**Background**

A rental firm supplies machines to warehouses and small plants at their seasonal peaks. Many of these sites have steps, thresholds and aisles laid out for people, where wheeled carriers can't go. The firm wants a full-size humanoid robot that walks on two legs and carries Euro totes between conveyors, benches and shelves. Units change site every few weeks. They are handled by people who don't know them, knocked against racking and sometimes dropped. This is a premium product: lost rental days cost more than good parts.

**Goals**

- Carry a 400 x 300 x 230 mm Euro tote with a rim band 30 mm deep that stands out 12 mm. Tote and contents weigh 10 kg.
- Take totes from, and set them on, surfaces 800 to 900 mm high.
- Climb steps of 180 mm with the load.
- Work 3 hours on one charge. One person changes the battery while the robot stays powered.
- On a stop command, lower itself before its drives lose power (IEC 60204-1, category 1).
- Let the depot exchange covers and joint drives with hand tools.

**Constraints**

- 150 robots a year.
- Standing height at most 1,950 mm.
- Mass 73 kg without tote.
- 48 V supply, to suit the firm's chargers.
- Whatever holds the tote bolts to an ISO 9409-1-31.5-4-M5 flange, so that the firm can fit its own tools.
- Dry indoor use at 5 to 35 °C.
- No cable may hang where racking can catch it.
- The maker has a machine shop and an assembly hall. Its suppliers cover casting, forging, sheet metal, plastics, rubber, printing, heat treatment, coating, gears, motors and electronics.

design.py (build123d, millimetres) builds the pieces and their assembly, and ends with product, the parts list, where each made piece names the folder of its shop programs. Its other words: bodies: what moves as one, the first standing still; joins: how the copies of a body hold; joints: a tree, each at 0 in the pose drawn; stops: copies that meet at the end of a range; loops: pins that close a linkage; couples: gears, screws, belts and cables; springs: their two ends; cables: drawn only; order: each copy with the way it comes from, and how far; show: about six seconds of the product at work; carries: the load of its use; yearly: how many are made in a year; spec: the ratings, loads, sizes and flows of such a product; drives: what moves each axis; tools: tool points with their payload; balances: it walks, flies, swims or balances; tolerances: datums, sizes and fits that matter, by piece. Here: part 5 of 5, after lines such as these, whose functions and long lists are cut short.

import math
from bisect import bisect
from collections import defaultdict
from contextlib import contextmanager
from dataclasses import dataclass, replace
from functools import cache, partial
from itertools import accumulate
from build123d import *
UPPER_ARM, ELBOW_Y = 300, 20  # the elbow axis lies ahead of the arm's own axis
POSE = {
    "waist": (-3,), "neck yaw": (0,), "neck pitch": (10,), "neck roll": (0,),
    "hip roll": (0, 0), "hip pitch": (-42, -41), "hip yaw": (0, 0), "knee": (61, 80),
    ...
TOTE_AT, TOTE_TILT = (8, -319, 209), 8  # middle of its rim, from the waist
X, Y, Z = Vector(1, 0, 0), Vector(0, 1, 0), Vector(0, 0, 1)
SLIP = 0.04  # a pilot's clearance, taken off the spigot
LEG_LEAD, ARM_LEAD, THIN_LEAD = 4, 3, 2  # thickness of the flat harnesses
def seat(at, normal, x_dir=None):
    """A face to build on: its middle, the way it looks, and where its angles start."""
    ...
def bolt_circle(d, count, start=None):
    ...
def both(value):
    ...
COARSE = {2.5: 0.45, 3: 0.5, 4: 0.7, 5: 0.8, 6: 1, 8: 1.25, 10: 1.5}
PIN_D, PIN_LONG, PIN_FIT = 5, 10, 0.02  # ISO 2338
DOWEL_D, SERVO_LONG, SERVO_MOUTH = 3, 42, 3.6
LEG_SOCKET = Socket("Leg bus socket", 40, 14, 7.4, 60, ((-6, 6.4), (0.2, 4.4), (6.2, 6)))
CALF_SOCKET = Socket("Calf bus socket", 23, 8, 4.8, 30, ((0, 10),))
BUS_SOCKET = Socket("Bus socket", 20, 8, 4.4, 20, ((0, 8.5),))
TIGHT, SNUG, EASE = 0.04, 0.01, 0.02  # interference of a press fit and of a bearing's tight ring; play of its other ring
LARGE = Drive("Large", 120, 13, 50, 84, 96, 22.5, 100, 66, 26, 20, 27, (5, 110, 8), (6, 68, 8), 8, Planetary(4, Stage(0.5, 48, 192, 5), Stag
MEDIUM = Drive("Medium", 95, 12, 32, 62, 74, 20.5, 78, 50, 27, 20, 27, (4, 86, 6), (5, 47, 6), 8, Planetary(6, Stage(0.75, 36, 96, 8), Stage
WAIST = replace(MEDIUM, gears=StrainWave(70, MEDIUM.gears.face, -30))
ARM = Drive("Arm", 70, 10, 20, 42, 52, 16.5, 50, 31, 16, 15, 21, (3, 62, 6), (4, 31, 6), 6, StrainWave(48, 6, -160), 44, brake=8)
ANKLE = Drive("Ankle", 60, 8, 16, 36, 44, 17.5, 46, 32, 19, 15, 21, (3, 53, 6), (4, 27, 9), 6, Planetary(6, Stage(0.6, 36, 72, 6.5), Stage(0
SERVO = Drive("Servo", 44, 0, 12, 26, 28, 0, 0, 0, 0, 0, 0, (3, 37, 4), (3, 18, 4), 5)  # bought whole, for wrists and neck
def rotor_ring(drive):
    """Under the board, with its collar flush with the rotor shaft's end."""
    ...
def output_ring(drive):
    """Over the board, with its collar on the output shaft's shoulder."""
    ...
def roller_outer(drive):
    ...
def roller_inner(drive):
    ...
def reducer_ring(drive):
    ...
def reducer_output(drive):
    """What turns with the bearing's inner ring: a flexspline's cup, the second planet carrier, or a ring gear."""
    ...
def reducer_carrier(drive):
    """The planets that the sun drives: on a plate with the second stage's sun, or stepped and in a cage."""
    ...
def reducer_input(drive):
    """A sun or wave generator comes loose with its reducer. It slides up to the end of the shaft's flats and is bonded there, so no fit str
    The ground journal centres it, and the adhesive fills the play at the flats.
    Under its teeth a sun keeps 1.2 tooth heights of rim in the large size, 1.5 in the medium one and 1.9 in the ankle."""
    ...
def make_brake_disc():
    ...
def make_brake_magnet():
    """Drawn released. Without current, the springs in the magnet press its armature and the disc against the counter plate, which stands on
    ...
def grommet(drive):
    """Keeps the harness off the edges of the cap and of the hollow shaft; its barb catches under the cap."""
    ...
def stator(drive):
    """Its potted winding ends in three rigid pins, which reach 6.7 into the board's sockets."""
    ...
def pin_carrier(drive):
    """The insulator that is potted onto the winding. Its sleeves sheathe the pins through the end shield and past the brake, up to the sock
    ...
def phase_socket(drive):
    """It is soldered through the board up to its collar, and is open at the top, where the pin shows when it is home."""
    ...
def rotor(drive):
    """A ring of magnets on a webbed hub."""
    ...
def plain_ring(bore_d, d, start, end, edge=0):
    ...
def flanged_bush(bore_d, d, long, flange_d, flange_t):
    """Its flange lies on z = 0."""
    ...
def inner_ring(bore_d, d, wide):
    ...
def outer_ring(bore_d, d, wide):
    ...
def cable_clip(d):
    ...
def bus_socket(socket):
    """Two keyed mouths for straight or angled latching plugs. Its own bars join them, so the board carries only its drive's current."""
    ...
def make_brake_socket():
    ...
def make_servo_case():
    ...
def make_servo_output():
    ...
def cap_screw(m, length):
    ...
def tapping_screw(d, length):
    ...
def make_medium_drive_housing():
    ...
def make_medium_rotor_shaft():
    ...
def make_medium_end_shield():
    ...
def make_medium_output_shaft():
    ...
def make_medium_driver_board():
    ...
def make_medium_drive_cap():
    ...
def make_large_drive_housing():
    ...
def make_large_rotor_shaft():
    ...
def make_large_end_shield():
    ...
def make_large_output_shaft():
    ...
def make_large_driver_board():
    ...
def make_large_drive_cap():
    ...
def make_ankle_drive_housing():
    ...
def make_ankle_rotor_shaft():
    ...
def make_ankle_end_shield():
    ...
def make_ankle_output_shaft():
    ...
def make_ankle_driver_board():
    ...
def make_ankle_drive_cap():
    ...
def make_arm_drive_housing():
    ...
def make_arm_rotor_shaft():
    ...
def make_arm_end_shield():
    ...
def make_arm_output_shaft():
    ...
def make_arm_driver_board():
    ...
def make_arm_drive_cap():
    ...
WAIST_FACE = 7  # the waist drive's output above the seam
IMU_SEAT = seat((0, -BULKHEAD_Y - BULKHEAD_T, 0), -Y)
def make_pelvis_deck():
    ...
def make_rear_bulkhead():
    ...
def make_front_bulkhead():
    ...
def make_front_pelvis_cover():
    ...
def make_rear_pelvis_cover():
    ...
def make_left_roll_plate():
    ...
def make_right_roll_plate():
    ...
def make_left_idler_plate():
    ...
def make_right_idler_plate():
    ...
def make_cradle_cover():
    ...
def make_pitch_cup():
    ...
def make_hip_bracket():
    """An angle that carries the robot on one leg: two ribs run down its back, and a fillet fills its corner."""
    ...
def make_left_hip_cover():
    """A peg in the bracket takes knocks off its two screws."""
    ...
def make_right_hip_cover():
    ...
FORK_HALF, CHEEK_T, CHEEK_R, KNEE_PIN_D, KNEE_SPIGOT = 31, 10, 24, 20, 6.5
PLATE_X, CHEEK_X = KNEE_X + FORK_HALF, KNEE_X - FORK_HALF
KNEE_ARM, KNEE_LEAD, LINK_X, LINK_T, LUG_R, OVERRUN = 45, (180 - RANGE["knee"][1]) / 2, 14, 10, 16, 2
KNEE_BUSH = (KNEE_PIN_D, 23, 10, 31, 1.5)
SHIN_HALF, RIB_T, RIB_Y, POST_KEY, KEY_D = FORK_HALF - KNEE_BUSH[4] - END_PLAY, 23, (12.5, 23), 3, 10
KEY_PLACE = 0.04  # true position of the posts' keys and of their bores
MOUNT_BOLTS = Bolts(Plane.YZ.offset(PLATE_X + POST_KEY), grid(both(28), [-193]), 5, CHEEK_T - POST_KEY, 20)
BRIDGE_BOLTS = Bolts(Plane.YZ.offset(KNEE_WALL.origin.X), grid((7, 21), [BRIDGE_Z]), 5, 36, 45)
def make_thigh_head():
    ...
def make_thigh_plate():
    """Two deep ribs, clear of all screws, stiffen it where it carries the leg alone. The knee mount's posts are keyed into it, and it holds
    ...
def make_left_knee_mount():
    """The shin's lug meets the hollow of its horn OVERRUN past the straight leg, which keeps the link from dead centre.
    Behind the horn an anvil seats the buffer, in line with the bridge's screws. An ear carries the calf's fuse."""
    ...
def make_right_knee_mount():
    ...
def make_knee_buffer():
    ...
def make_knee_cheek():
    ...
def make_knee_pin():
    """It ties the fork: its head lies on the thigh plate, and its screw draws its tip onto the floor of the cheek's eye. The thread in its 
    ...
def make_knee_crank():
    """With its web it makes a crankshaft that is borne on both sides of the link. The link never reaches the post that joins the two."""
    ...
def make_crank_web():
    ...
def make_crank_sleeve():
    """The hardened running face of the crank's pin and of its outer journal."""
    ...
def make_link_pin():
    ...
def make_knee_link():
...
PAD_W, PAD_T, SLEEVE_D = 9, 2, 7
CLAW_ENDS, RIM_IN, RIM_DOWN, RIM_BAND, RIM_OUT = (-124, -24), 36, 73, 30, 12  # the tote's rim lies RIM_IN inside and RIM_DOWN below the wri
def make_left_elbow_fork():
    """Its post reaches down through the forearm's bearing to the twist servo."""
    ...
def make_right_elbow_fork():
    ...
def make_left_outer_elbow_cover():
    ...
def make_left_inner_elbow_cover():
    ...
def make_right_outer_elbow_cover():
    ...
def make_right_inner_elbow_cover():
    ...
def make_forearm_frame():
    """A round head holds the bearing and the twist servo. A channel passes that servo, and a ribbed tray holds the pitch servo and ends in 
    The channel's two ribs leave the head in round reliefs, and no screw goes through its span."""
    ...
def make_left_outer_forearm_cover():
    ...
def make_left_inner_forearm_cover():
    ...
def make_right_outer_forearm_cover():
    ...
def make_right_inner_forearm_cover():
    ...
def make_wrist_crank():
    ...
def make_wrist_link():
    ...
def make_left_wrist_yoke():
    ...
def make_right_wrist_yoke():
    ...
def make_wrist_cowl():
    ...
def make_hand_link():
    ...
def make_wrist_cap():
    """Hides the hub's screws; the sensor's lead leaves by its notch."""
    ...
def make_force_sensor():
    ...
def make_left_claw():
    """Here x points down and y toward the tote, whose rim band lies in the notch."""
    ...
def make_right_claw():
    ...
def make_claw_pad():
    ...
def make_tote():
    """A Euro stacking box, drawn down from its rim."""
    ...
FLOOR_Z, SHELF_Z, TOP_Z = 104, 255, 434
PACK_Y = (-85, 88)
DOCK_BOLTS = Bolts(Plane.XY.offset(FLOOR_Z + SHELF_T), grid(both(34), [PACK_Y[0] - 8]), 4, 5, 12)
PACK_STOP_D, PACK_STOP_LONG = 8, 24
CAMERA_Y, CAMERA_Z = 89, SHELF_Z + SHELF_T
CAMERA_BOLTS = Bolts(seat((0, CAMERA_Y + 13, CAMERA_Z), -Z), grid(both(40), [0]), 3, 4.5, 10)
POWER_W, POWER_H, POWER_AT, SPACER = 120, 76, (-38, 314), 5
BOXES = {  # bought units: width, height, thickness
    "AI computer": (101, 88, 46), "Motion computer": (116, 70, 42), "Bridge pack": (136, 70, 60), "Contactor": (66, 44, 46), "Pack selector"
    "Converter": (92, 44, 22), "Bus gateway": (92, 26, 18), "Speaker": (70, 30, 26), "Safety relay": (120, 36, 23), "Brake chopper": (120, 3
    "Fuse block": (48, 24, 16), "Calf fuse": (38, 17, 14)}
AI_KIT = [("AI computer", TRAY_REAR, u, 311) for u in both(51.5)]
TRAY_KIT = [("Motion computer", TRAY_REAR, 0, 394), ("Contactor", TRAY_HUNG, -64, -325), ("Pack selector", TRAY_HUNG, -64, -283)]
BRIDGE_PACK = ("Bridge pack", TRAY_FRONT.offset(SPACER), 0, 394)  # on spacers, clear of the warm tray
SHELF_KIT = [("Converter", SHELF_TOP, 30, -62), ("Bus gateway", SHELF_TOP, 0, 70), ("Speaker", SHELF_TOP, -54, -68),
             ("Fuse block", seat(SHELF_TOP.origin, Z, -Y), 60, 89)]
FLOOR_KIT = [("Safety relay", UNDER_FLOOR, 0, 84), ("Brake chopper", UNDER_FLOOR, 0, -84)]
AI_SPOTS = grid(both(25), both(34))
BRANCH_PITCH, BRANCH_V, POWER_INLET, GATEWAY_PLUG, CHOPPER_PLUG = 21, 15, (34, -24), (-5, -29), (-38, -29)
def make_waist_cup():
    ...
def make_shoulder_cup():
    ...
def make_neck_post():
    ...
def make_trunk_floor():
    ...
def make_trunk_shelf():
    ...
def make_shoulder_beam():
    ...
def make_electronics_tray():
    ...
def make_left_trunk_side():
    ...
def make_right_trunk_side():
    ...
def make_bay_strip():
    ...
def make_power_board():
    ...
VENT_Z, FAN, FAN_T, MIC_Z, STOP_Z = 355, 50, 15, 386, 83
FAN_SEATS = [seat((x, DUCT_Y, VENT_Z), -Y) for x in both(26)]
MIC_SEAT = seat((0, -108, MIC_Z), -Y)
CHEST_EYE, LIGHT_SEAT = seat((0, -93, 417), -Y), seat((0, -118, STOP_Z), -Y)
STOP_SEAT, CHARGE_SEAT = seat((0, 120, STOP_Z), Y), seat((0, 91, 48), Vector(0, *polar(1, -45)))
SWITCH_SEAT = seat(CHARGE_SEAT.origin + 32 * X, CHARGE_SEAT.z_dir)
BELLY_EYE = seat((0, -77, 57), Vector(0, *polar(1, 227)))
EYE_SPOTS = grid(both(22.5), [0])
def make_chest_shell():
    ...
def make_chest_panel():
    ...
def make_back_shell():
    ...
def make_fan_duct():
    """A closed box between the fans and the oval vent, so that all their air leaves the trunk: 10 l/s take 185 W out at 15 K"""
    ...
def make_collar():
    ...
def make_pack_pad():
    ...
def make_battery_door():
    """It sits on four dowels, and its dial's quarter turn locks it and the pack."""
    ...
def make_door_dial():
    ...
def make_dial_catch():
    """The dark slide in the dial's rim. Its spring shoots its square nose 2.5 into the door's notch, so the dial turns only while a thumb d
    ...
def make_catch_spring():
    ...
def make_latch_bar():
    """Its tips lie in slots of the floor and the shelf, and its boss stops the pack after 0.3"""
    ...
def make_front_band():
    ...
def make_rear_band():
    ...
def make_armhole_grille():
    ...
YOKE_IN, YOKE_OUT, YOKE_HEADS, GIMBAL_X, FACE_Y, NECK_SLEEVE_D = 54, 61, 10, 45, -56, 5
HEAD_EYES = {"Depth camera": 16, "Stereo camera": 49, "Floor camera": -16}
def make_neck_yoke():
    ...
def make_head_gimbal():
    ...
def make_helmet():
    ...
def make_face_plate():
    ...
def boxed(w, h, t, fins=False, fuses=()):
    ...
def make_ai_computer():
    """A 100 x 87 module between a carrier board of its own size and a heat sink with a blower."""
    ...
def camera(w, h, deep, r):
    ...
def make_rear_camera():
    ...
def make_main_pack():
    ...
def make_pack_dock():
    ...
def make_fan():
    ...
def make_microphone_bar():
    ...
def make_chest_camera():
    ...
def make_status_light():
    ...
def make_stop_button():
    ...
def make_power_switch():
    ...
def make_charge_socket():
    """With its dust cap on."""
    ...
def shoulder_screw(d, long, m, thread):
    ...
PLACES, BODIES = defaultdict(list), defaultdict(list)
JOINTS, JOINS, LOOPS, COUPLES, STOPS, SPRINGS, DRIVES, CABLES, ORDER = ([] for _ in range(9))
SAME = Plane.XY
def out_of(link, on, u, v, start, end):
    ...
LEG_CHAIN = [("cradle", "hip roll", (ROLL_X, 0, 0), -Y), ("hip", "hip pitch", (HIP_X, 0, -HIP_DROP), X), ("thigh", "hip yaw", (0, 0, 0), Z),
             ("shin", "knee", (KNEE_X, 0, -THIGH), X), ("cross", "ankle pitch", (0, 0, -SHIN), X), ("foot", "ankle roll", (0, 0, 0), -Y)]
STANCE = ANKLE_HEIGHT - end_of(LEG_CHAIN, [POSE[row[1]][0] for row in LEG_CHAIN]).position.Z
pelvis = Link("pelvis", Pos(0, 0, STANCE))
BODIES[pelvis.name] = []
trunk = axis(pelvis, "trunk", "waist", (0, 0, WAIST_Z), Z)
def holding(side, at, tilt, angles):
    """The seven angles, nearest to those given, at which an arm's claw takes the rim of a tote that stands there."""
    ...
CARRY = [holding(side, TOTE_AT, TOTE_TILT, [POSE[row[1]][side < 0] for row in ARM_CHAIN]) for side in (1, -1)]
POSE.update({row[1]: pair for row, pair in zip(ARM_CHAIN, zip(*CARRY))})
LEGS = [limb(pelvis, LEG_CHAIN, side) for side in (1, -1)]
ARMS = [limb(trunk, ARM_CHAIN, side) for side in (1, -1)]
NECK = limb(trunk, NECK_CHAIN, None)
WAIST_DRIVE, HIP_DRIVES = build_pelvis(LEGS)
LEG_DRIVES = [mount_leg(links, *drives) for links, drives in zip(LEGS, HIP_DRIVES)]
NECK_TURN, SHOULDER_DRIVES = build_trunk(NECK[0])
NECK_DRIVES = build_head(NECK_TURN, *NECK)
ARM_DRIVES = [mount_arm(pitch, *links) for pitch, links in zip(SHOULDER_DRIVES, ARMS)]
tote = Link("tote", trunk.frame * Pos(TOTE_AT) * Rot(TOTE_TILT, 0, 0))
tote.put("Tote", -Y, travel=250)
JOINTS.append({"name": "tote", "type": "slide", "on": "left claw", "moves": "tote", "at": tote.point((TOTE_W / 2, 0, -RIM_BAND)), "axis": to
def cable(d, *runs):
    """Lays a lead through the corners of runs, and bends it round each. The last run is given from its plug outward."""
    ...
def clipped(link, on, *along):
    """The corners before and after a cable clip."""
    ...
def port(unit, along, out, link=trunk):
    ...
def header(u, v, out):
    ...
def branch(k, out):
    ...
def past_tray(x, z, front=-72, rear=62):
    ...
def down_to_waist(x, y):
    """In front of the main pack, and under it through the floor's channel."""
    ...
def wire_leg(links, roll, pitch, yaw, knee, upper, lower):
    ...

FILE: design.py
def wire_arm(links, pitch, roll, yaw, bend, twist, lever, hand):
    shoulder, fork, arm, elbow, forearm, wrist, claw = links
    cable(ARM_LEAD, branch(2 * arm.side, 62), pitch.angled_plug(1, 44))
    cable(ARM_LEAD, pitch.onward(-1, 9), shoulder.via((-41, 0, 0)), roll.angled_plug(1, 13.5))
    cable(ARM_LEAD, roll.onward(-1, 8), fork.via((0, -FORK_OUT - 0.5, 0)), clipped(fork, FORK_CLIP, -20.5, 27), yaw.onward(1, 12))
    cable(ARM_LEAD, yaw.plug(-1, 14), arm.via((-6, 0, -215)), bend.angled_plug(-1, 16))
    cable(THIN_LEAD, bend.onward(1, 7), clipped(elbow, ELBOW_CLIP, -20, 11), elbow.via((37, 11.5, -40.3), (0, ELBOW_Y, -39)), twist.onward(1, 8))
    cable(THIN_LEAD, twist.plug(-1, 10), forearm.via((-30, SERVO_MOUTH, -156)), lever.plug(-1, 6))
    cable(THIN_LEAD, lever.plug(1, 6), forearm.via((-29, 8, -209), (0, 14, -214), (0, 22, -236)), wrist.via((SERVO_MOUTH, 25.5, -12)), hand.plug(-1, 4.5))
    cable(THIN_LEAD, hand.onward(1, 5.5), claw.via((0, HAND_Y - 2, 0)), out_of(claw, seat((0, 0, PALM_Z - 15), -Y), 0, 0, SENSOR_D / 2 - 4, 2 - HAND_Y))


def up_the_yoke(yoke, x, y, lane):
    return trunk.via((x, y, 446)) + yoke.via((x, y, 23), (-18, lane, 23), (-49, lane, 62), (-49, lane, 90))


def wire_head(yoke, gimbal, head, turn, nod, tilt):
    cable(THIN_LEAD, branch(0, 62), trunk.via((-4, -72, TOP_Z - 2), (-4, -8, TOP_Z - 2)), turn.plug(1, 30))
    cable(THIN_LEAD, turn.plug(-1, 40), up_the_yoke(yoke, 1.3, 1.3, 4), gimbal.via((-26, 4, -14)), nod.plug(-1, 22))
    cable(THIN_LEAD, nod.plug(1, 12), tilt.plug(1, 14))
    for k, (z, (x, y)) in enumerate(zip(HEAD_EYES.values(), ((-1.3, 1.3), (1.3, -1.3), (-1.3, -1.3)))):
        cable(THIN_LEAD, port(AI_KIT[1], 3 * k - 8, 24), trunk.via((-3 * k, 54, TOP_Z - 2), (-3 * k, 12, TOP_Z - 2)), up_the_yoke(yoke, x, y, 1.3 - 2.6 * k),
              head.via((-30, -26, -18)), out_of(head, seat((0, FACE_Y, z), Y), 0, 0, -6, 14))


def wire_trunk():
    left_ai, right_ai, motion, contactor, selector, converter, gateway, speaker, fuses, relay, chopper = AI_KIT + TRAY_KIT + SHELF_KIT + FLOOR_KIT
    flank = lambda x, y, top, bottom: trunk.via((x, y, top), (x, y, bottom))
    cable(6, out_of(trunk, DOCK_BOLTS.on, 20, PACK_Y[0] - 9, 40, 70), trunk.via((65.5, PACK_Y[0] - 9, 250)), port(selector, -1.5, 61))
    cable(LEG_LEAD, port(BRIDGE_PACK, 14, 20), port(selector, 4, 55))
    cable(6, port(selector, -7.5, 38), port(contactor, -14, 22))
    cable(6, port(contactor, 10, 16), header(*POWER_INLET, 55))
    cable(6, port(selector, -13.5, 0)[:1], port(fuses, -4, 15))
    cable(ARM_LEAD, port(fuses, 9, 26), trunk.via((48, -101, 305)), port(converter, -15, 20))
    cable(ARM_LEAD, port(fuses, 3, 28), trunk.via((96, -43, 307)), flank(121, -43, 307, 92), trunk.via((121, 62, 88), (20, 62, 72)), out_of(trunk, CHARGE_SEAT, 0, 0, -16, -28))
    cable(LEG_LEAD, header(*CHOPPER_PLUG, 26), flank(-121, -36, 285, 86), trunk.via((-106, -76, 86), (-90, -72, 58)), port(chopper, 0, 16))
    cable(ARM_LEAD, port(converter, 16, 45), past_tray(74, 357), port(left_ai, -16, 13))
    cable(ARM_LEAD, port(converter, 12, 50), past_tray(74, 361), port(motion, -15, 17))
    cable(ARM_LEAD, port(converter, -5, 58), past_tray(-74, 357), port(right_ai, 14, 13))
    cable(THIN_LEAD, port(converter, -1, 66), past_tray(-79, 357, -46), port(gateway, 12, 26))
    cable(THIN_LEAD, port(converter, 4, 34), flank(120, -38, 319, 63), port(relay, -15, 18))
    cable(THIN_LEAD, port(contactor, -4, 9), trunk.via((97, -58, 326), (97, -36, 326)), flank(120, -34, 326, 63), port(relay, -10, 18))
    cable(THIN_LEAD, port(gateway, 16, 22), trunk.via((120, 80, 303), (120, 36, 280), (120, 36, 63)), port(relay, 0, 18))
    cable(ARM_LEAD, out_of(trunk, STOP_SEAT, 0, 0, -38, -52), trunk.via((62, 56, 62)), port(relay, 14, 22))
    cable(THIN_LEAD, out_of(trunk, SWITCH_SEAT, 0, 0, -18, -25), port(relay, 8, 27))
    cable(ARM_LEAD, header(*GATEWAY_PLUG, 32), past_tray(-74, 361, -42), port(gateway, -12, 20))
    cable(ARM_LEAD, port(motion, 0, 19), port(gateway, 0, 20))
    for s, computer in ((1, left_ai), (-1, right_ai)):
        cable(ARM_LEAD, port(motion, -5 * s, 13), port(computer, 5 * s, 11))
        cable(ARM_LEAD, port(motion, -10 * s, 20), out_of(trunk, FAN_SEATS[s > 0], 0, 0, FAN_T, FAN_T + 8))
    cable(ARM_LEAD, port(left_ai, 9, 18), out_of(trunk, seat((50, CAMERA_Y, CAMERA_Z + 15), -Y), 0, 0, 0, 8))
    leads = [port(speaker, 0, 50) + trunk.via((50, -84, 345)), out_of(trunk, MIC_SEAT, 0, 0, 0, -22), out_of(trunk, CHEST_EYE, 0, 0, -3, -18),
             out_of(trunk, BELLY_EYE, 0, 0, 6, -14) + trunk.via((24, -110, 98), (24, -112, 320)), out_of(trunk, LIGHT_SEAT, 33, 0, -3, -13.5) + trunk.via((33, -112, 320))]
    for k, lead in enumerate(leads):
        cable(ARM_LEAD, lead, past_tray(74, 366 + 4 * k, rear=70), port(left_ai, 3.2 * k - 12.5, 21))
    cable(ARM_LEAD, branch(0, 76), down_to_waist(-7, -MEDIUM.socket_r)[:-1], WAIST_DRIVE.plug(1, FLOOR_Z + 3.2 - WAIST_FACE - MEDIUM.length))
    cable(THIN_LEAD, port(motion, 15, 10), past_tray(-74, 366, rear=55)[::-1], down_to_waist(0, -4), pelvis.via((0, -4, 36), (0, -100, 36)), out_of(pelvis, IMU_SEAT, 0, -6, 8, 25))


wire_trunk()
wire_head(*NECK, *NECK_DRIVES)
for leg, leg_drives, arm, arm_drives in zip(LEGS, LEG_DRIVES, ARMS, ARM_DRIVES):
    wire_leg(leg, *leg_drives)
    wire_arm(arm, *arm_drives)


def legs_at(*sides):
    """Hip roll, hip pitch, hip yaw and knee of each leg; the soles stay level."""
    return {link.joint["name"]: angle for links, (roll, pitch, yaw, knee) in zip(LEGS, sides) for link, angle in zip(links, (roll, pitch, yaw, knee, -pitch - knee, -roll))}


def tote_at(forward, up):
    place = Vector(TOTE_AT) + Vector(0, -forward, up)
    return {link.joint["name"]: angle for links, start in zip(ARMS, CARRY) for link, angle in zip(links, holding(links[0].side, place, TOTE_TILT, start))}


def looking(waist, *neck):
    return {link.joint["name"]: angle for link, angle in zip((trunk, *NECK), (waist, *neck))}


def scene(seconds, angles):
    drawn = lambda name: POSE[name.removeprefix("left ").removeprefix("right ")][name.startswith("right")]
    return {"move": {name: round(angle - drawn(name), 3) for name, angle in angles.items()}, "seconds": seconds}


REACHES = [(35 * k, 12 * k) for k in range(7)]
SHOW = [scene(0.7, legs_at((-2, -58, 0, 92), (2, -22, 0, 52)) | looking(4, -8, 14, 0)),
        scene(0.7, legs_at((2, -22, 0, 52), (-2, -58, 0, 92)) | looking(-4, -45, 6, -6)),
        scene(0.9, legs_at((0, -30, 8, 58), (0, -30, 8, 58)) | looking(35, 50, 0, 6)),
        *(scene(0.2, tote_at(*reach) | looking(35, 40 - 8 * k, 3 * k, 0)) | {"steady": True} for k, reach in enumerate(REACHES[1:])),
        *(scene(0.2, tote_at(*reach)) | {"steady": True} for reach in REACHES[::-1]),
        scene(1, {link.joint["name"]: POSE[row[1]][link.side < 0] for links in LEGS for link, row in zip(links, LEG_CHAIN)} | looking(POSE["waist"][0], 0, 10, 0))]


# ---------------------------------------------------------------- the list of pieces
WHITE, BLACK, DARK = "#e4e6ea paint", "#1c1d20 paint", "#34363c paint"


def made(material, finish, *names):
    """A name that begins with a small letter stands for a left and a right piece."""
    names = [full for name in names for full in ([name] if name[0].isupper() else [f"Left {name}", f"Right {name}"])]
    return {name: {"folder": name.lower().replace(" ", "_"), "material": material, "finish": finish} for name in names}


def bought(what, grams, finish="steel", material="steel", *threads):
    return {"bought": what, "grams": grams, "finish": finish, "material": material} | ({"threads": [t for some in threads for t in some]} if threads else {})


def threads(on, spots, m, depth, male=False, pitch=None):
    return [{"male": male, "d": m, "pitch": pitch or COARSE[m], "from": on.from_local_coords((*spot, 0)), "to": on.from_local_coords((*spot, -depth))} for spot in spots]


UNDER, MIDDLE = seat((0, 0, 0), -Z), [(0, 0)]


def output_threads(drive):
    m, circle, count = drive.output
    return threads(UNDER, bolt_circle(circle, count), m, drive.tapped)


def reducer(name, drive, kind, peak, *grams):
    """A sealed gear unit as its maker supplies it for these joints, with its own output bearing, pilots and dowel."""
    what = f"{kind} reducer unit {drive.d} x {drive.housing_z}, {abs(drive.gears.ratio):.0f}:1, {peak} N m, with crossed roller output bearing and lip seals"
    parts = {f"{name} {part}": bought(what, mass) for part, mass in zip(("roller bearing outer", "roller bearing inner", *drive.gears.parts), grams)}
    parts[f"{name} roller bearing inner"]["threads"] = output_threads(drive)
    return parts


def motor(drive, rating, *grams):
    what = f"frameless brushless motor {drive.stator} x {drive.motor}, 48 V, {rating}, with insulated phase pins"
    return {f"{drive.name} stator": bought(what, grams[0], "copper"), f"{drive.name} rotor": bought(what, grams[1], "blackened steel"),
            f"{drive.name} pin carrier": bought(what, grams[2], "black plastic", "PBT-GF30 V0")}


SIZES = [drive.name for drive in (LARGE, MEDIUM, ARM, ANKLE)]
SERVO_NAME = "hollow-shaft servo actuator 44 x 42, 48 V 2 A, strain wave 100:1, with driver and two encoders"
PIECES = {
    **made("aluminium 7075-T6", "aluminium", *(f"{size} {part}" for size in SIZES for part in ("drive housing", "end shield", "output shaft", "drive cap"))),
    **made("alloy steel 42CrMo4", "blackened steel", *(f"{size} rotor shaft" for size in SIZES), "Knee pin", "Knee crank", "Crank web", "Knee link", "Ankle cross", "Heel shaft"),
    **made("bearing steel 100Cr6", "steel", "Crank sleeve", "Link pin", "Ankle pin"),
    **made("FR4", "green plastic", *(f"{size} driver board" for size in SIZES), "Power board"),
    **made("aluminium 7075-T6", "aluminium", "Hip bracket", "Thigh plate", "knee mount", "Knee cheek", "Shoulder fork", "Arm tube", "elbow fork", "Forearm frame",
           "Wrist crank", "Head gimbal", "Latch bar"),
    **made("aluminium 7075-T6", "black anodised aluminium", "Pelvis deck", "Front bulkhead", "Rear bulkhead", "roll plate", "idler plate", "Pitch cup", "Thigh head", "Ankle crank",
           "Long ankle rod", "Short ankle rod", "Toe post", "Heel post", "Foot plate", "Waist cup", "Shoulder cup", "Shoulder link", "wrist yoke", "Neck post"),
    **made("aluminium 7075-T6", WHITE, "shin", "elbow bracket", "Hand link", "Ankle drive cap", "Ankle end shield", "Ankle drive housing"),
    **made("aluminium 6061-T6", "aluminium", "Trunk floor", "Trunk shelf", "Shoulder beam", "Electronics tray", "trunk side"),
    **made("phosphor bronze", "bronze", "Wrist link"),
    **made("PA12", WHITE, "hip cover", "outer thigh shell", "inner thigh shell", "Knee drive lid", "shin guard", "Battery door", "Door dial", "front fork cover",
           "rear fork cover", "front arm cover", "rear arm cover", "outer elbow cover", "inner elbow cover", "outer forearm cover", "inner forearm cover", "Wrist cap"),
    **made("PA12", DARK, "Round cap", "Shoulder cap", "Shoulder barrel", "Arm ring", "Collar", "Front band", "Rear band", "Helmet", "Shoe"),
    **made("PA12", BLACK, "Armhole grille", "Wrist cowl", "Neck yoke", "Face plate", "Dial catch"),
    **made("PA12", "white plastic", "Fan duct"),
    **made("PC-ABS V0", WHITE, "Chest shell", "Back shell"),
    **made("PC-ABS V0", DARK, "Chest panel", "Front pelvis cover", "Rear pelvis cover"),
    **made("aluminium 5052-H32", DARK, "Cradle cover"),
    **made("PETG", "black plastic", "claw"),
    **made("rubber NR", "black rubber", "Toe sole", "Heel sole", "Claw pad"),
    **made("rubber NBR", "black rubber", "Knee buffer"),
    **made("foam", "black rubber", "Pack pad"),
    **made("felt", "grey felt", "Bay strip"),
    **made("spring steel", "steel", "Catch spring"),
    **motor(LARGE, "4.4 N m rated, 13 N m at 60 A peak", 560, 170, 6),
    **motor(MEDIUM, "2.2 N m rated, 6.5 N m at 35 A peak", 390, 130, 4),
    **motor(ARM, "0.32 N m rated, 0.95 N m at 15 A peak", 75, 25, 2),
    **motor(ANKLE, "0.45 N m rated, 1.3 N m at 20 A peak", 85, 45, 1),
    **reducer("Large", LARGE, "two-stage planetary", 300, 520, 330, 665, 340, 260, 6),
    **reducer("Medium", MEDIUM, "compound planetary", 150, 340, 180, 430, 70, 230, 16),
    **reducer("Ankle", ANKLE, "compound planetary", 65, 100, 42, 150, 32, 65, 6),
    **reducer("Waist", WAIST, "strain wave", 90, 340, 180, 390, 80, 200),
    **reducer("Arm", ARM, "short-cup strain wave", 64, 170, 70, 180, 55, 50),
    **{f"Bearing {name} {part}": bought(f"sealed ball bearing {name}-2RS", grams) for name, grams in (("6702", 2), ("6704", 3), ("6807", 14), ("6904", 18)) for part in ("inner", "outer")},
    **{f"{shaft} magnet ring {bore_d}": bought(f"axial nonius encoder ring {drive.magnet_d}, 32 pole pairs, on a steel carrier, bore {bore_d}", grams, "black plastic")
       for drive, grams in ((MEDIUM, 6.5), (ARM, 5)) for shaft, bore_d in (("Rotor", drive.journal), ("Output", drive.tube))},
    **{name: {"bought": f"ISO4762 {name.split()[-1]}", "finish": "blackened steel"} for name in PLACES if name.startswith("Screw")},
    **{name: {"bought": f"TAPPING {name.split()[-1]}", "finish": "blackened steel"} for name in PLACES if name.startswith("Tapping")},
    **{name: bought(f"rubber grommet, bore {name.split()[-1]}", 0.4, "black rubber", "rubber NBR") for name in PLACES if name.startswith("Grommet")},
    "Brake magnet": bought("spring-applied brake 40 x 8, 48 V 3 W, 0.35 N m", 55, "blackened steel"),
    "Brake disc": bought("spring-applied brake 40 x 8, 48 V 3 W, 0.35 N m", 8),
    **{socket.name: bought(f"twin keyed latching board connector, 48 V {socket.amps} A and CAN", grams, "#e0b020 plastic", "brass")
       for socket, grams in ((LEG_SOCKET, 12), (CALF_SOCKET, 4), (BUS_SOCKET, 3))},
    **{f"Phase socket {d}": bought(f"gold-plated contact socket for a {d} mm pin, {amps} A", grams, "brass", "brass") for d, amps, grams in ((3.5, 60, 0.5), (2, 25, 0.2))},
    "Brake socket": bought("keyed two-pole board connector, 1 A", 0.1, "white plastic", "brass"),
    "Dowel": {"bought": f"ISO2338 {PIN_D}x{PIN_LONG}"},
    "Servo case": bought(SERVO_NAME, 190, "black anodised aluminium", "aluminium", threads(UNDER, bolt_circle(*SERVO.mount[1:]), 3, 8)),
    "Servo output": bought(SERVO_NAME, 45, "steel", "steel", output_threads(SERVO)),
    "Link bush": bought("PTFE-lined plain bearing bush 20 x 23 x 10", 8, "bronze", "bronze"),
    "Knee bush": bought("flanged PTFE-lined plain bearing bush 20 x 23 x 10", 12, "bronze", "bronze"),
    "Ankle bush": bought("flanged PTFE-lined plain bearing bush 12 x 14 x 8", 4, "bronze", "bronze"),
    **{f"Cable clip {d}": bought(f"one-hole cable clip {d}", 0.5) for d in (LEG_LEAD, ARM_LEAD, THIN_LEAD)},
    "Claw sleeve": bought("compression limiter sleeve 5.3 x 7 x 5", 0.6),
    "Neck sleeve": bought("knurled compression limiter sleeve 3.2 x 5 x 10", 0.9),
    "Wrist bush": bought("wrapped plain bearing bush 8 x 10 x 10", 2, "bronze", "bronze"),
    "Wrist pin": {"bought": "ISO2338 8x50"},
    "Crank washer": {"bought": "ISO7089 M6"},  # 300 HV
    "Rod eye race": bought("high-misalignment spherical plain bearing 6 x 19 x 5", 3.4),
    "Rod eye ball": bought("high-misalignment spherical plain bearing 6 x 19 x 5", 13),
    "Link screw": bought("shoulder screw 6 x 3.4, M5", 3, "steel", "steel", threads(SAME, MIDDLE, 5, EAR_T, True)),
    "Head pivot": bought("shoulder screw 6 x 16.5, M5", 6, "blackened steel", "steel", threads(SAME, MIDDLE, 5, 7, True)),
    "Force sensor": bought("six-axis force sensor 52 x 24, 48 V 1 W, with ISO 9409-1-31.5-4-M5 tool flange", 190, WHITE, "aluminium", threads(SENSOR_BOLTS.on, SENSOR_BOLTS.spots, 4, 8),
                           threads(CLAW_BOLTS.on, CLAW_BOLTS.spots, 5, 10)),
    "Inertial unit": bought("inertial measurement unit 12 V 0.5 W", 30, "orange paint", "aluminium"),
    "Main pack": bought("lithium battery pack 48 V 30 Ah with protection board, thermistor and 100 A fuse", 9200, "black plastic", "ABS"),
    "Bridge pack": bought("high-rate lithium battery pack 48 V 3 Ah with protection board, thermistor and 40 A fuse", 950, "blue plastic", "ABS"),
    "Pack dock": bought("blind-mate battery connector 120 A", 70, "black plastic", "PBT"),
    "Pack stop": {"bought": f"ISO2338 {PACK_STOP_D}x{PACK_STOP_LONG}"},
    "Pack selector": bought("dual battery hot-swap controller 48 V 120 A, two-way, with charging input", 110, "aluminium", "aluminium"),
    "Fuse block": bought("two-way mini blade fuse block with 100 A common feed, 58 V, fuses 10 A and 15 A", 25, "black plastic", "PBT"),
    "Calf fuse": bought("mini blade fuse holder, 58 V, fuse 25 A", 10, "black plastic", "PBT"),
    "Safety relay": bought("two-channel safety relay with instant and 3 s delayed outputs, 12 V 3 W", 120, "#e0b020 plastic", "PA6"),
    "Brake chopper": bought("brake chopper for 48 V, 56 V threshold, with 1.5 ohm resistor for 2 kJ", 220, "aluminium", "aluminium"),
    "Charge socket": bought("keyed panel socket 16 mm with dust cap, 60 V 15 A", 18, "black plastic", "PA6", threads(SAME, MIDDLE, 16, 10, True, 1)),
    "Charge socket nut": bought("panel nut M16 x 1", 3, "steel", "steel", threads(UNDER, MIDDLE, 16, 3, pitch=1)),
    "AI computer": bought("AI computer 275 TOPS with GMSL carrier board, heat sink and blower, 12 V 60 W", 560, "black anodised aluminium", "aluminium", threads(UNDER, AI_SPOTS, 3, 7)),
    "Motion computer": bought("motion computer 4.7 GHz 16 GB with heat sink and radio, 12 V 45 W", 420, "aluminium", "aluminium"),
    "Contactor": bought("contactor 48 V 150 A with precharge, 12 V 3 W coil with suppressor", 190, "black plastic", "PBT"),
    "Converter": bought("DC converter 48 V to 12 V 300 W with enable input", 160, "aluminium", "aluminium"),
    "Bus gateway": bought("EtherCAT to five-channel CAN FD gateway with radio stop, 12 V 2 W", 50, "aluminium", "aluminium"),
    "Speaker": bought("speaker with sound card, 12 V 5 W", 60, "black plastic", "ABS"),
    "Microphone bar": bought("four-microphone array 5 V 0.5 W", 16, DARK, "ABS"),
    "Chest camera": bought("720p camera module 14 x 14.5, 5 V 1 W", 3, BLACK, "aluminium"),
    "Status light": bought("LED light bar 5 V 0.5 W", 4, "#9fd4ff plastic", "PC"),
    "Fan": bought("fan 50 x 15, 12 V 2 W", 25, "black plastic", "PBT"),
    "Board spacer": bought("nylon spacer 3.2 x 6 x 5", 0.1, "white plastic", "PA6"),
    "Stop button": bought("emergency stop switch 22 mm, two break contacts", 35, "#d01818 plastic", "PA6", threads(SAME, MIDDLE, 22, 14, True, 1)),
    "Stop button nut": bought("panel nut M22 x 1", 3, "black plastic", "PA6", threads(UNDER, MIDDLE, 22, 5, pitch=1)),
    "Power switch": bought("two-pole latching push switch 12 mm", 8, "steel", "steel", threads(SAME, MIDDLE, 12, 10, True, 0.75)),
    "Power switch nut": bought("panel nut M12 x 0.75", 2, "steel", "steel", threads(UNDER, MIDDLE, 12, 3, pitch=0.75)),
    "Depth camera": bought("depth camera 90 x 25 x 25, GMSL over coax, 12 V 3 W", 75, "#2a2d33 paint", "aluminium", threads(UNDER, EYE_SPOTS, 3, 6)),
    "Stereo camera": bought("stereo camera bar 68 x 26, GMSL over coax, 12 V 2 W", 50, "#2a2d33 paint", "aluminium", threads(UNDER, EYE_SPOTS, 3, 6)),
    "Floor camera": bought("720p camera 56 x 30, GMSL over coax, 12 V 1 W", 40, "#8a8d92 paint", "aluminium", threads(UNDER, EYE_SPOTS, 3, 6)),
    "Rear camera": bought("depth camera 124 x 29 x 26, 5 V 3 W", 115, BLACK, "aluminium", threads(CAMERA_BOLTS.on, CAMERA_BOLTS.spots, 3, 7)),
    "Tote": bought("Euro stacking box 400 x 300 x 230", 1350, "#5d6a85 plastic", "PP") | {"prop": True},
}


def post_keys(d, size, side=1):
    """The knee mount's four keys all go into the thigh plate at once, so each piece has them finished in one set-up, to close places."""
    spots = MOUNT_BOLTS.spots + BRIDGE_BOLTS.spots
    skins = [(side * (PLATE_X + POST_KEY / 2), y, z + d / 2) for y, z in spots]
    return {"general": "ISO 2768-mK", "datums": [(side * PLATE_X, spots[0][0], spots[0][1] + KEY_D / 2 + 1), skins[0], skins[-1]],
            "features": [{"at": at, "size": size, "position": KEY_PLACE} for at in skins]}


def copies(name, piece):
    return [place * piece for place in PLACES[name]]


if __name__ == "__main__":
    assembly = Compound(children=[
        *copies("Waist cup", make_waist_cup()),  # Waist cup
        *copies("Medium drive housing", make_medium_drive_housing()),  # Medium drive housing
        *copies("Medium stator", stator(MEDIUM)),  # Medium stator
        *copies("Medium pin carrier", pin_carrier(MEDIUM)),  # Medium pin carrier
        *copies("Bearing 6704 outer", outer_ring(20, 27, 4)),  # Bearing 6704 outer
        *copies("Bearing 6704 inner", inner_ring(20, 27, 4)),  # Bearing 6704 inner
        *copies("Medium rotor shaft", make_medium_rotor_shaft()),  # Medium rotor shaft

        *copies("Medium rotor", rotor(MEDIUM)),  # Medium rotor
        *copies("Medium end shield", make_medium_end_shield()),  # Medium end shield
        *copies("Rotor magnet ring 20", rotor_ring(MEDIUM)),  # Rotor magnet ring 20
        *copies("Waist circular spline", reducer_ring(WAIST)),  # Waist circular spline
        *copies("Waist flexspline", reducer_output(WAIST)),  # Waist flexspline
        *copies("Waist wave generator", reducer_input(WAIST)),  # Waist wave generator
        *copies("Waist roller bearing outer", roller_outer(WAIST)),  # Waist roller bearing outer
        *copies("Waist roller bearing inner", roller_inner(WAIST)),  # Waist roller bearing inner
        *copies("Medium roller bearing outer", roller_outer(MEDIUM)),  # Medium roller bearing outer
        *copies("Medium roller bearing inner", roller_inner(MEDIUM)),  # Medium roller bearing inner
        *copies("Medium output shaft", make_medium_output_shaft()),  # Medium output shaft
        *copies("Medium driver board", make_medium_driver_board()),  # Medium driver board
        *copies("Bus socket", bus_socket(BUS_SOCKET)),  # Bus socket
        *copies("Leg bus socket", bus_socket(LEG_SOCKET)),  # Leg bus socket
        *copies("Phase socket 3.5", phase_socket(LARGE)),  # Phase socket 3.5
        *copies("Phase socket 2", phase_socket(ARM)),  # Phase socket 2
        *copies("Calf bus socket", bus_socket(CALF_SOCKET)),  # Calf bus socket
        *copies("Brake socket", make_brake_socket()),  # Brake socket
        *copies("Dowel", plain_ring(0, PIN_D, 0, PIN_LONG, 0.5)),  # Dowel
        *copies("Output magnet ring 15", output_ring(MEDIUM)),  # Output magnet ring 15
        *copies("Medium drive cap", make_medium_drive_cap()),  # Medium drive cap
        *copies("Grommet 13", grommet(MEDIUM)),  # Grommet 13
        *copies("Pelvis deck", make_pelvis_deck()),  # Pelvis deck
        *copies("Rear bulkhead", make_rear_bulkhead()),  # Rear bulkhead
        *copies("Left roll plate", make_left_roll_plate()),  # Left roll plate
        *copies("Medium ring gear", reducer_ring(MEDIUM)),  # Medium ring gear
        *copies("Medium planet carrier", reducer_carrier(MEDIUM)),  # Medium planet carrier
        *copies("Medium output gear", reducer_output(MEDIUM)),  # Medium output gear
        *copies("Medium sun gear", reducer_input(MEDIUM)),  # Medium sun gear
        *copies("Pitch cup", make_pitch_cup()),  # Pitch cup
        *copies("Large drive housing", make_large_drive_housing()),  # Large drive housing
        *copies("Large stator", stator(LARGE)),  # Large stator
        *copies("Large pin carrier", pin_carrier(LARGE)),  # Large pin carrier
        *copies("Large rotor shaft", make_large_rotor_shaft()),  # Large rotor shaft
        *copies("Large rotor", rotor(LARGE)),  # Large rotor
        *copies("Large end shield", make_large_end_shield()),  # Large end shield
        *copies("Large ring gear", reducer_ring(LARGE)),  # Large ring gear
        *copies("Large planet carrier", reducer_output(LARGE)),  # Large planet carrier
        *copies("Large first carrier", reducer_carrier(LARGE)),  # Large first carrier
        *copies("Large sun gear", reducer_input(LARGE)),  # Large sun gear
        *copies("Large roller bearing outer", roller_outer(LARGE)),  # Large roller bearing outer
        *copies("Large roller bearing inner", roller_inner(LARGE)),  # Large roller bearing inner
        *copies("Large output shaft", make_large_output_shaft()),  # Large output shaft
        *copies("Large driver board", make_large_driver_board()),  # Large driver board
        *copies("Large drive cap", make_large_drive_cap()),  # Large drive cap
        *copies("Left idler plate", make_left_idler_plate()),  # Left idler plate
        *copies("Bearing 6904 outer", outer_ring(20, 37, 9)),  # Bearing 6904 outer
        *copies("Bearing 6904 inner", inner_ring(20, 37, 9)),  # Bearing 6904 inner
        *copies("Cradle cover", make_cradle_cover()),  # Cradle cover
        *copies("Right roll plate", make_right_roll_plate()),  # Right roll plate
        *copies("Right idler plate", make_right_idler_plate()),  # Right idler plate
        *copies("Front bulkhead", make_front_bulkhead()),  # Front bulkhead
        *copies("Inertial unit", boxed(48, 26, 14)),  # Inertial unit
        *copies("Front pelvis cover", make_front_pelvis_cover()),  # Front pelvis cover
        *copies("Rear pelvis cover", make_rear_pelvis_cover()),  # Rear pelvis cover
        *copies("Left knee mount", make_left_knee_mount()),  # Left knee mount
        *copies("Knee buffer", make_knee_buffer()),  # Knee buffer
        *copies("Calf fuse", boxed(*BOXES["Calf fuse"], fuses=[0])),  # Calf fuse
        *copies("Knee crank", make_knee_crank()),  # Knee crank
        *copies("Crank sleeve", make_crank_sleeve()),  # Crank sleeve
        *copies("Crank web", make_crank_web()),  # Crank web
        *copies("Left shin", make_left_shin()),  # Left shin
        *copies("Foot plate", make_foot_plate()),  # Foot plate
        *copies("Shoe", make_shoe()),  # Shoe
        *copies("Ankle cross", make_ankle_cross()),  # Ankle cross
        *copies("Ankle bush", flanged_bush(*ANKLE_BUSH)),  # Ankle bush
        *copies("Toe post", make_toe_post()),  # Toe post
        *copies("Heel post", make_heel_post()),  # Heel post
        *copies("Heel shaft", make_heel_shaft()),  # Heel shaft
        *copies("Toe sole", make_toe_sole()),  # Toe sole
        *copies("Heel sole", make_heel_sole()),  # Heel sole
        *copies("Ankle pin", make_ankle_pin()),  # Ankle pin
        *copies("Ankle drive housing", make_ankle_drive_housing()),  # Ankle drive housing
        *copies("Ankle stator", stator(ANKLE)),  # Ankle stator
        *copies("Ankle pin carrier", pin_carrier(ANKLE)),  # Ankle pin carrier
        *copies("Bearing 6702 outer", outer_ring(15, 21, 4)),  # Bearing 6702 outer
        *copies("Bearing 6702 inner", inner_ring(15, 21, 4)),  # Bearing 6702 inner
        *copies("Ankle rotor shaft", make_ankle_rotor_shaft()),  # Ankle rotor shaft
        *copies("Ankle rotor", rotor(ANKLE)),  # Ankle rotor
        *copies("Ankle end shield", make_ankle_end_shield()),  # Ankle end shield
        *copies("Rotor magnet ring 15", rotor_ring(ARM)),  # Rotor magnet ring 15
        *copies("Ankle ring gear", reducer_ring(ANKLE)),  # Ankle ring gear
        *copies("Ankle planet carrier", reducer_carrier(ANKLE)),  # Ankle planet carrier
        *copies("Ankle output gear", reducer_output(ANKLE)),  # Ankle output gear
        *copies("Ankle sun gear", reducer_input(ANKLE)),  # Ankle sun gear
        *copies("Ankle roller bearing outer", roller_outer(ANKLE)),  # Ankle roller bearing outer
        *copies("Ankle roller bearing inner", roller_inner(ANKLE)),  # Ankle roller bearing inner
        *copies("Ankle output shaft", make_ankle_output_shaft()),  # Ankle output shaft
        *copies("Ankle driver board", make_ankle_driver_board()),  # Ankle driver board
        *copies("Output magnet ring 11", output_ring(ARM)),  # Output magnet ring 11
        *copies("Ankle drive cap", make_ankle_drive_cap()),  # Ankle drive cap
        *copies("Ankle crank", make_ankle_crank()),  # Ankle crank
        *copies("Long ankle rod", make_long_ankle_rod()),  # Long ankle rod
        *copies("Rod eye race", make_rod_eye_race()),  # Rod eye race
        *copies("Rod eye ball", make_rod_eye_ball()),  # Rod eye ball
        *copies("Short ankle rod", make_short_ankle_rod()),  # Short ankle rod
        *copies("Knee link", make_knee_link()),  # Knee link
        *copies("Link bush", plain_ring(KNEE_PIN_D, KNEE_BUSH[1] + TIGHT, 0, LINK_T, 0.2)),  # Link bush
        *copies("Link pin", make_link_pin()),  # Link pin
        *copies("Knee bush", flanged_bush(*KNEE_BUSH)),  # Knee bush
        *copies("Knee pin", make_knee_pin()),  # Knee pin
        *copies("Cable clip 3", cable_clip(ARM_LEAD)),  # Cable clip 3
        *copies("Left shin guard", make_left_shin_guard()),  # Left shin guard
        *copies("Crank washer", plain_ring(6.4, 12, 0, WASHER_T)),  # Crank washer
        *copies("Knee cheek", make_knee_cheek()),  # Knee cheek
        *copies("Thigh plate", make_thigh_plate()),  # Thigh plate
        *copies("Thigh head", make_thigh_head()),  # Thigh head
        *copies("Hip bracket", make_hip_bracket()),  # Hip bracket
        *copies("Cable clip 4", cable_clip(LEG_LEAD)),  # Cable clip 4
        *copies("Left outer thigh shell", make_left_outer_thigh_shell()),  # Left outer thigh shell
        *copies("Left inner thigh shell", make_left_inner_thigh_shell()),  # Left inner thigh shell
        *copies("Knee drive lid", make_knee_drive_lid()),  # Knee drive lid
        *copies("Round cap", make_round_cap()),  # Round cap
        *copies("Left hip cover", make_left_hip_cover()),  # Left hip cover
        *copies("Right knee mount", make_right_knee_mount()),  # Right knee mount
        *copies("Right shin", make_right_shin()),  # Right shin
        *copies("Right shin guard", make_right_shin_guard()),  # Right shin guard
        *copies("Right outer thigh shell", make_right_outer_thigh_shell()),  # Right outer thigh shell
        *copies("Right inner thigh shell", make_right_inner_thigh_shell()),  # Right inner thigh shell
        *copies("Right hip cover", make_right_hip_cover()),  # Right hip cover
        *copies("Trunk floor", make_trunk_floor()),  # Trunk floor
        *copies("Pack stop", plain_ring(0, PACK_STOP_D, 0, PACK_STOP_LONG, 0.8)),  # Pack stop
        *copies("Safety relay", boxed(*BOXES["Safety relay"])),  # Safety relay
        *copies("Brake chopper", boxed(*BOXES["Brake chopper"])),  # Brake chopper
        *copies("Pack dock", make_pack_dock()),  # Pack dock
        *copies("Left trunk side", make_left_trunk_side()),  # Left trunk side
        *copies("Right trunk side", make_right_trunk_side()),  # Right trunk side
        *copies("Trunk shelf", make_trunk_shelf()),  # Trunk shelf
        *copies("Converter", boxed(*BOXES["Converter"])),  # Converter
        *copies("Bus gateway", boxed(*BOXES["Bus gateway"])),  # Bus gateway
        *copies("Speaker", boxed(*BOXES["Speaker"])),  # Speaker
        *copies("Fuse block", boxed(*BOXES["Fuse block"], fuses=both(6))),  # Fuse block
        *copies("Rear camera", make_rear_camera()),  # Rear camera
        *copies("Electronics tray", make_electronics_tray()),  # Electronics tray
        *copies("AI computer", make_ai_computer()),  # AI computer
        *copies("Motion computer", boxed(*BOXES["Motion computer"], fins=True)),  # Motion computer
        *copies("Bridge pack", boxed(*BOXES["Bridge pack"])),  # Bridge pack
        *copies("Contactor", boxed(*BOXES["Contactor"])),  # Contactor
        *copies("Pack selector", boxed(*BOXES["Pack selector"])),  # Pack selector
        *copies("Board spacer", plain_ring(3.2, 6, 0, SPACER)),  # Board spacer
        *copies("Power board", make_power_board()),  # Power board
        *copies("Shoulder beam", make_shoulder_beam()),  # Shoulder beam
        *copies("Neck post", make_neck_post()),  # Neck post
        *copies("Servo case", make_servo_case()),  # Servo case
        *copies("Servo output", make_servo_output()),  # Servo output
        *copies("Shoulder cup", make_shoulder_cup()),  # Shoulder cup
        *copies("Arm drive housing", make_arm_drive_housing()),  # Arm drive housing
        *copies("Arm stator", stator(ARM)),  # Arm stator
        *copies("Arm pin carrier", pin_carrier(ARM)),  # Arm pin carrier
        *copies("Arm rotor shaft", make_arm_rotor_shaft()),  # Arm rotor shaft
        *copies("Arm rotor", rotor(ARM)),  # Arm rotor
        *copies("Arm end shield", make_arm_end_shield()),  # Arm end shield
        *copies("Brake magnet", make_brake_magnet()),  # Brake magnet
        *copies("Brake disc", make_brake_disc()),  # Brake disc
        *copies("Arm circular spline", reducer_ring(ARM)),  # Arm circular spline
        *copies("Arm flexspline", reducer_output(ARM)),  # Arm flexspline
        *copies("Arm wave generator", reducer_input(ARM)),  # Arm wave generator
        *copies("Arm roller bearing outer", roller_outer(ARM)),  # Arm roller bearing outer
        *copies("Arm roller bearing inner", roller_inner(ARM)),  # Arm roller bearing inner
        *copies("Arm output shaft", make_arm_output_shaft()),  # Arm output shaft
        *copies("Arm driver board", make_arm_driver_board()),  # Arm driver board
        *copies("Arm drive cap", make_arm_drive_cap()),  # Arm drive cap
        *copies("Grommet 9", grommet(ARM)),  # Grommet 9
        *copies("Front band", make_front_band()),  # Front band
        *copies("Status light", make_status_light()),  # Status light
        *copies("Depth camera", camera(90, 25, 25, 12)),  # Depth camera
        *copies("Rear band", make_rear_band()),  # Rear band
        *copies("Stop button", make_stop_button()),  # Stop button
        *copies("Stop button nut", plain_ring(22, 29, 0, 5)),  # Stop button nut
        *copies("Power switch", make_power_switch()),  # Power switch
        *copies("Power switch nut", plain_ring(12, 16, 0, 3)),  # Power switch nut
        *copies("Charge socket", make_charge_socket()),  # Charge socket
        *copies("Charge socket nut", plain_ring(16, 21, 0, 3)),  # Charge socket nut
        *copies("Back shell", make_back_shell()),  # Back shell
        *copies("Fan duct", make_fan_duct()),  # Fan duct
        *copies("Fan", make_fan()),  # Fan
        *copies("Chest shell", make_chest_shell()),  # Chest shell
        *copies("Collar", make_collar()),  # Collar
        *copies("Chest panel", make_chest_panel()),  # Chest panel
        *copies("Microphone bar", make_microphone_bar()),  # Microphone bar
        *copies("Chest camera", make_chest_camera()),  # Chest camera
        *copies("Main pack", make_main_pack()),  # Main pack
        *copies("Battery door", make_battery_door()),  # Battery door
        *copies("Door dial", make_door_dial()),  # Door dial
        *copies("Dial catch", make_dial_catch()),  # Dial catch
        *copies("Catch spring", make_catch_spring()),  # Catch spring
        *copies("Bay strip", make_bay_strip()),  # Bay strip
        *copies("Latch bar", make_latch_bar()),  # Latch bar
        *copies("Pack pad", make_pack_pad()),  # Pack pad
        *copies("Neck yoke", make_neck_yoke()),  # Neck yoke
        *copies("Neck sleeve", plain_ring(3.2, NECK_SLEEVE_D, 0, YOKE_HEADS, 0.1)),  # Neck sleeve
        *copies("Head gimbal", make_head_gimbal()),  # Head gimbal
        *copies("Head pivot", shoulder_screw(6, 16.5, 5, 7)),  # Head pivot
        *copies("Helmet", make_helmet()),  # Helmet
        *copies("Face plate", make_face_plate()),  # Face plate
        *copies("Stereo camera", camera(68, 26, 24, 10)),  # Stereo camera
        *copies("Floor camera", camera(56, 30, 14, 3)),  # Floor camera
        *copies("Armhole grille", make_armhole_grille()),  # Armhole grille
        *copies("Shoulder link", make_shoulder_link()),  # Shoulder link
        *copies("Shoulder barrel", make_shoulder_barrel()),  # Shoulder barrel
        *copies("Arm tube", make_arm_tube()),  # Arm tube
        *copies("Arm ring", make_arm_ring()),  # Arm ring
        *copies("Shoulder fork", make_shoulder_fork()),  # Shoulder fork
        *copies("Left elbow bracket", make_left_elbow_bracket()),  # Left elbow bracket
        *copies("Left front arm cover", make_left_front_arm_cover()),  # Left front arm cover
        *copies("Left rear arm cover", make_left_rear_arm_cover()),  # Left rear arm cover
        *copies("Forearm frame", make_forearm_frame()),  # Forearm frame
        *copies("Bearing 6807 outer", outer_ring(*TWIST_BALL)),  # Bearing 6807 outer
        *copies("Bearing 6807 inner", inner_ring(*TWIST_BALL)),  # Bearing 6807 inner
        *copies("Wrist crank", make_wrist_crank()),  # Wrist crank
        *copies("Wrist bush", plain_ring(WRIST_PIN_D + SLIP, WRIST_PIN_D + 2.03, 0, 10, 0.2)),  # Wrist bush
        *copies("Left wrist yoke", make_left_wrist_yoke()),  # Left wrist yoke
        *copies("Wrist cowl", make_wrist_cowl()),  # Wrist cowl
        *copies("Hand link", make_hand_link()),  # Hand link
        *copies("Force sensor", make_force_sensor()),  # Force sensor
        *copies("Wrist cap", make_wrist_cap()),  # Wrist cap
        *copies("Wrist pin", plain_ring(0, WRIST_PIN_D, 0, 50, 0.8)),  # Wrist pin
        *copies("Wrist link", make_wrist_link()),  # Wrist link
        *copies("Link screw", shoulder_screw(6, WRIST_LINK_T + 0.4, 5, EAR_T)),  # Link screw
        *copies("Left elbow fork", make_left_elbow_fork()),  # Left elbow fork
        *copies("Left outer forearm cover", make_left_outer_forearm_cover()),  # Left outer forearm cover
        *copies("Left inner forearm cover", make_left_inner_forearm_cover()),  # Left inner forearm cover
        *copies("Left claw", make_left_claw()),  # Left claw
        *copies("Claw sleeve", plain_ring(5.3, SLEEVE_D, 0, CLAW_BOLTS.grip)),  # Claw sleeve
        *copies("Claw pad", make_claw_pad()),  # Claw pad
        *copies("Cable clip 2", cable_clip(THIN_LEAD)),  # Cable clip 2
        *copies("Left outer elbow cover", make_left_outer_elbow_cover()),  # Left outer elbow cover
        *copies("Left inner elbow cover", make_left_inner_elbow_cover()),  # Left inner elbow cover
        *copies("Left front fork cover", make_left_front_fork_cover()),  # Left front fork cover
        *copies("Left rear fork cover", make_left_rear_fork_cover()),  # Left rear fork cover
        *copies("Shoulder cap", make_shoulder_cap()),  # Shoulder cap
        *copies("Right elbow bracket", make_right_elbow_bracket()),  # Right elbow bracket
        *copies("Right front arm cover", make_right_front_arm_cover()),  # Right front arm cover
        *copies("Right rear arm cover", make_right_rear_arm_cover()),  # Right rear arm cover
        *copies("Right wrist yoke", make_right_wrist_yoke()),  # Right wrist yoke
        *copies("Right elbow fork", make_right_elbow_fork()),  # Right elbow fork
        *copies("Right outer forearm cover", make_right_outer_forearm_cover()),  # Right outer forearm cover
        *copies("Right inner forearm cover", make_right_inner_forearm_cover()),  # Right inner forearm cover
        *copies("Right claw", make_right_claw()),  # Right claw
        *copies("Right outer elbow cover", make_right_outer_elbow_cover()),  # Right outer elbow cover
        *copies("Right inner elbow cover", make_right_inner_elbow_cover()),  # Right inner elbow cover
        *copies("Right front fork cover", make_right_front_fork_cover()),  # Right front fork cover
        *copies("Right rear fork cover", make_right_rear_fork_cover()),  # Right rear fork cover
        *copies("Tote", make_tote()),  # Tote
        *copies("Screw M2.5x6", cap_screw(2.5, 6)),  # Screw M2.5x6
        *copies("Screw M2.5x16", cap_screw(2.5, 16)),  # Screw M2.5x16
        *copies("Screw M2.5x25", cap_screw(2.5, 25)),  # Screw M2.5x25
        *copies("Screw M3x6", cap_screw(3, 6)),  # Screw M3x6
        *copies("Screw M3x8", cap_screw(3, 8)),  # Screw M3x8
        *copies("Screw M3x10", cap_screw(3, 10)),  # Screw M3x10
        *copies("Screw M3x12", cap_screw(3, 12)),  # Screw M3x12
        *copies("Screw M3x16", cap_screw(3, 16)),  # Screw M3x16
        *copies("Screw M3x30", cap_screw(3, 30)),  # Screw M3x30
        *copies("Screw M3x35", cap_screw(3, 35)),  # Screw M3x35
        *copies("Screw M4x12", cap_screw(4, 12)),  # Screw M4x12
        *copies("Screw M4x16", cap_screw(4, 16)),  # Screw M4x16
        *copies("Screw M4x20", cap_screw(4, 20)),  # Screw M4x20
        *copies("Screw M4x45", cap_screw(4, 45)),  # Screw M4x45
        *copies("Screw M5x10", cap_screw(5, 10)),  # Screw M5x10
        *copies("Screw M5x12", cap_screw(5, 12)),  # Screw M5x12
        *copies("Screw M5x16", cap_screw(5, 16)),  # Screw M5x16
        *copies("Screw M5x20", cap_screw(5, 20)),  # Screw M5x20
        *copies("Screw M5x30", cap_screw(5, 30)),  # Screw M5x30
        *copies("Screw M5x45", cap_screw(5, 45)),  # Screw M5x45
        *copies("Screw M5x50", cap_screw(5, 50)),  # Screw M5x50
        *copies("Screw M6x16", cap_screw(6, 16)),  # Screw M6x16
        *copies("Screw M6x20", cap_screw(6, 20)),  # Screw M6x20
        *copies("Screw M6x25", cap_screw(6, 25)),  # Screw M6x25
        *copies("Tapping screw 2.2x6.5", tapping_screw(2.2, 6.5)),  # Tapping screw 2.2x6.5
        *copies("Tapping screw 2.9x9.5", tapping_screw(2.9, 9.5)),  # Tapping screw 2.9x9.5
    ])

product = {
    "name": "Tote-carrying biped",
    "yearly": 150,
    "pieces": PIECES,
    "bodies": dict(BODIES),
    "joins": JOINS,
    "joints": JOINTS,
    "loops": LOOPS,
    "couples": COUPLES,
    "stops": STOPS,
    "springs": SPRINGS,
    "drives": DRIVES,
    "carries": [{"on": ["Left claw-1", "Right claw-1"], "newtons": 98}],
    "tools": [{"on": links[-1].named("claw-1"), "at": links[-1].point((RIM_DOWN + RIM_BAND, RIM_IN + 5, sum(CLAW_ENDS) / 2)), "payload_kg": 5} for links in ARMS],
    "balances": True,
    "tolerances": {"Thigh plate": post_keys(KEY_D, "H7"), "Left knee mount": post_keys(KEY_D - SLIP, "h8"), "Right knee mount": post_keys(KEY_D - SLIP, "h8", -1)},
    # 48 V: the main pack (fused 100 A) and the bridge pack (40 A) both feed the pack selector, which changes over without a break, so the computers stay on, with the drives off,
    #   through a swap; the charge socket charges both through it. From there through the contactor to the power board's five branches: each leg 40 A, each arm
    #   15 A, waist and neck 15 A. Braking drives charge the pack; when that is full or cut off, the brake chopper takes their energy.
    #   Behind each knee drive a 25 A fuse guards the calf's thinner lead and its 30 A sockets; both ankle motors at their peak draw 25 A.
    #   What stays live ahead of the contactor leaves by the fuse block, which a lead of the main size joins to the selector: converter 10 A, charge socket 15 A.
    # 12 V, 25 A: from the converter, which takes 7 A from the fuse block. It feeds the three computers, the gateway and the safety relay; the fans,
    #   the speaker, the inertial unit and the coax cameras hang on the computers' 12 V ports.
    # 5 V: from the computers' ports to the chest and rear cameras, the microphones and the light.
    # Drivers: each of the 21 joint modules has its own board, with the bridge, both angle sensors and, in the arms, the brake's switch; the nine servos have theirs
    #   inside. Each stator's three pins plug straight into its board. Phase peak: large 60 A and medium 35 A on 3.5 mm pins; ankle 20 A and arm 15 A on 2 mm pins.
    # Harnesses: one a limb carries 48 V and a CAN pair from socket to socket, in thin-wall ETFE cores: 2 x 4 mm2 in the legs, 2 x 2.5 mm2 in arms, waist and calves,
    #   2 x 1 mm2 in forearms and neck. In the hollow shafts the cores lie loose, without their jacket, and fill under 40%. The force sensors end the arms' harnesses.
    #   Each head camera has one 2 mm coax for data and power, whose 3.5 mm plug passes the neck.
    # Stop: both contacts of the stop button, the gateway's radio stop and the power switch go to the safety relay. It tells the drives at once, through the gateway,
    #   to squat and set the load down, and drops the contactor 3 s later whatever they do (IEC 60204-1, category 1). That cuts all drives and lets the arms' brakes
    #   close. The power switch's second pole closes the converter's enable, which starts the robot; a delayed contact of the relay lies across it and holds it for those 3 s.
    "cables": CABLES,
    "order": ORDER,
    "show": SHOW,
    "spec": {"grams": 73000, "volts": 48, "run_hours": 3},
}
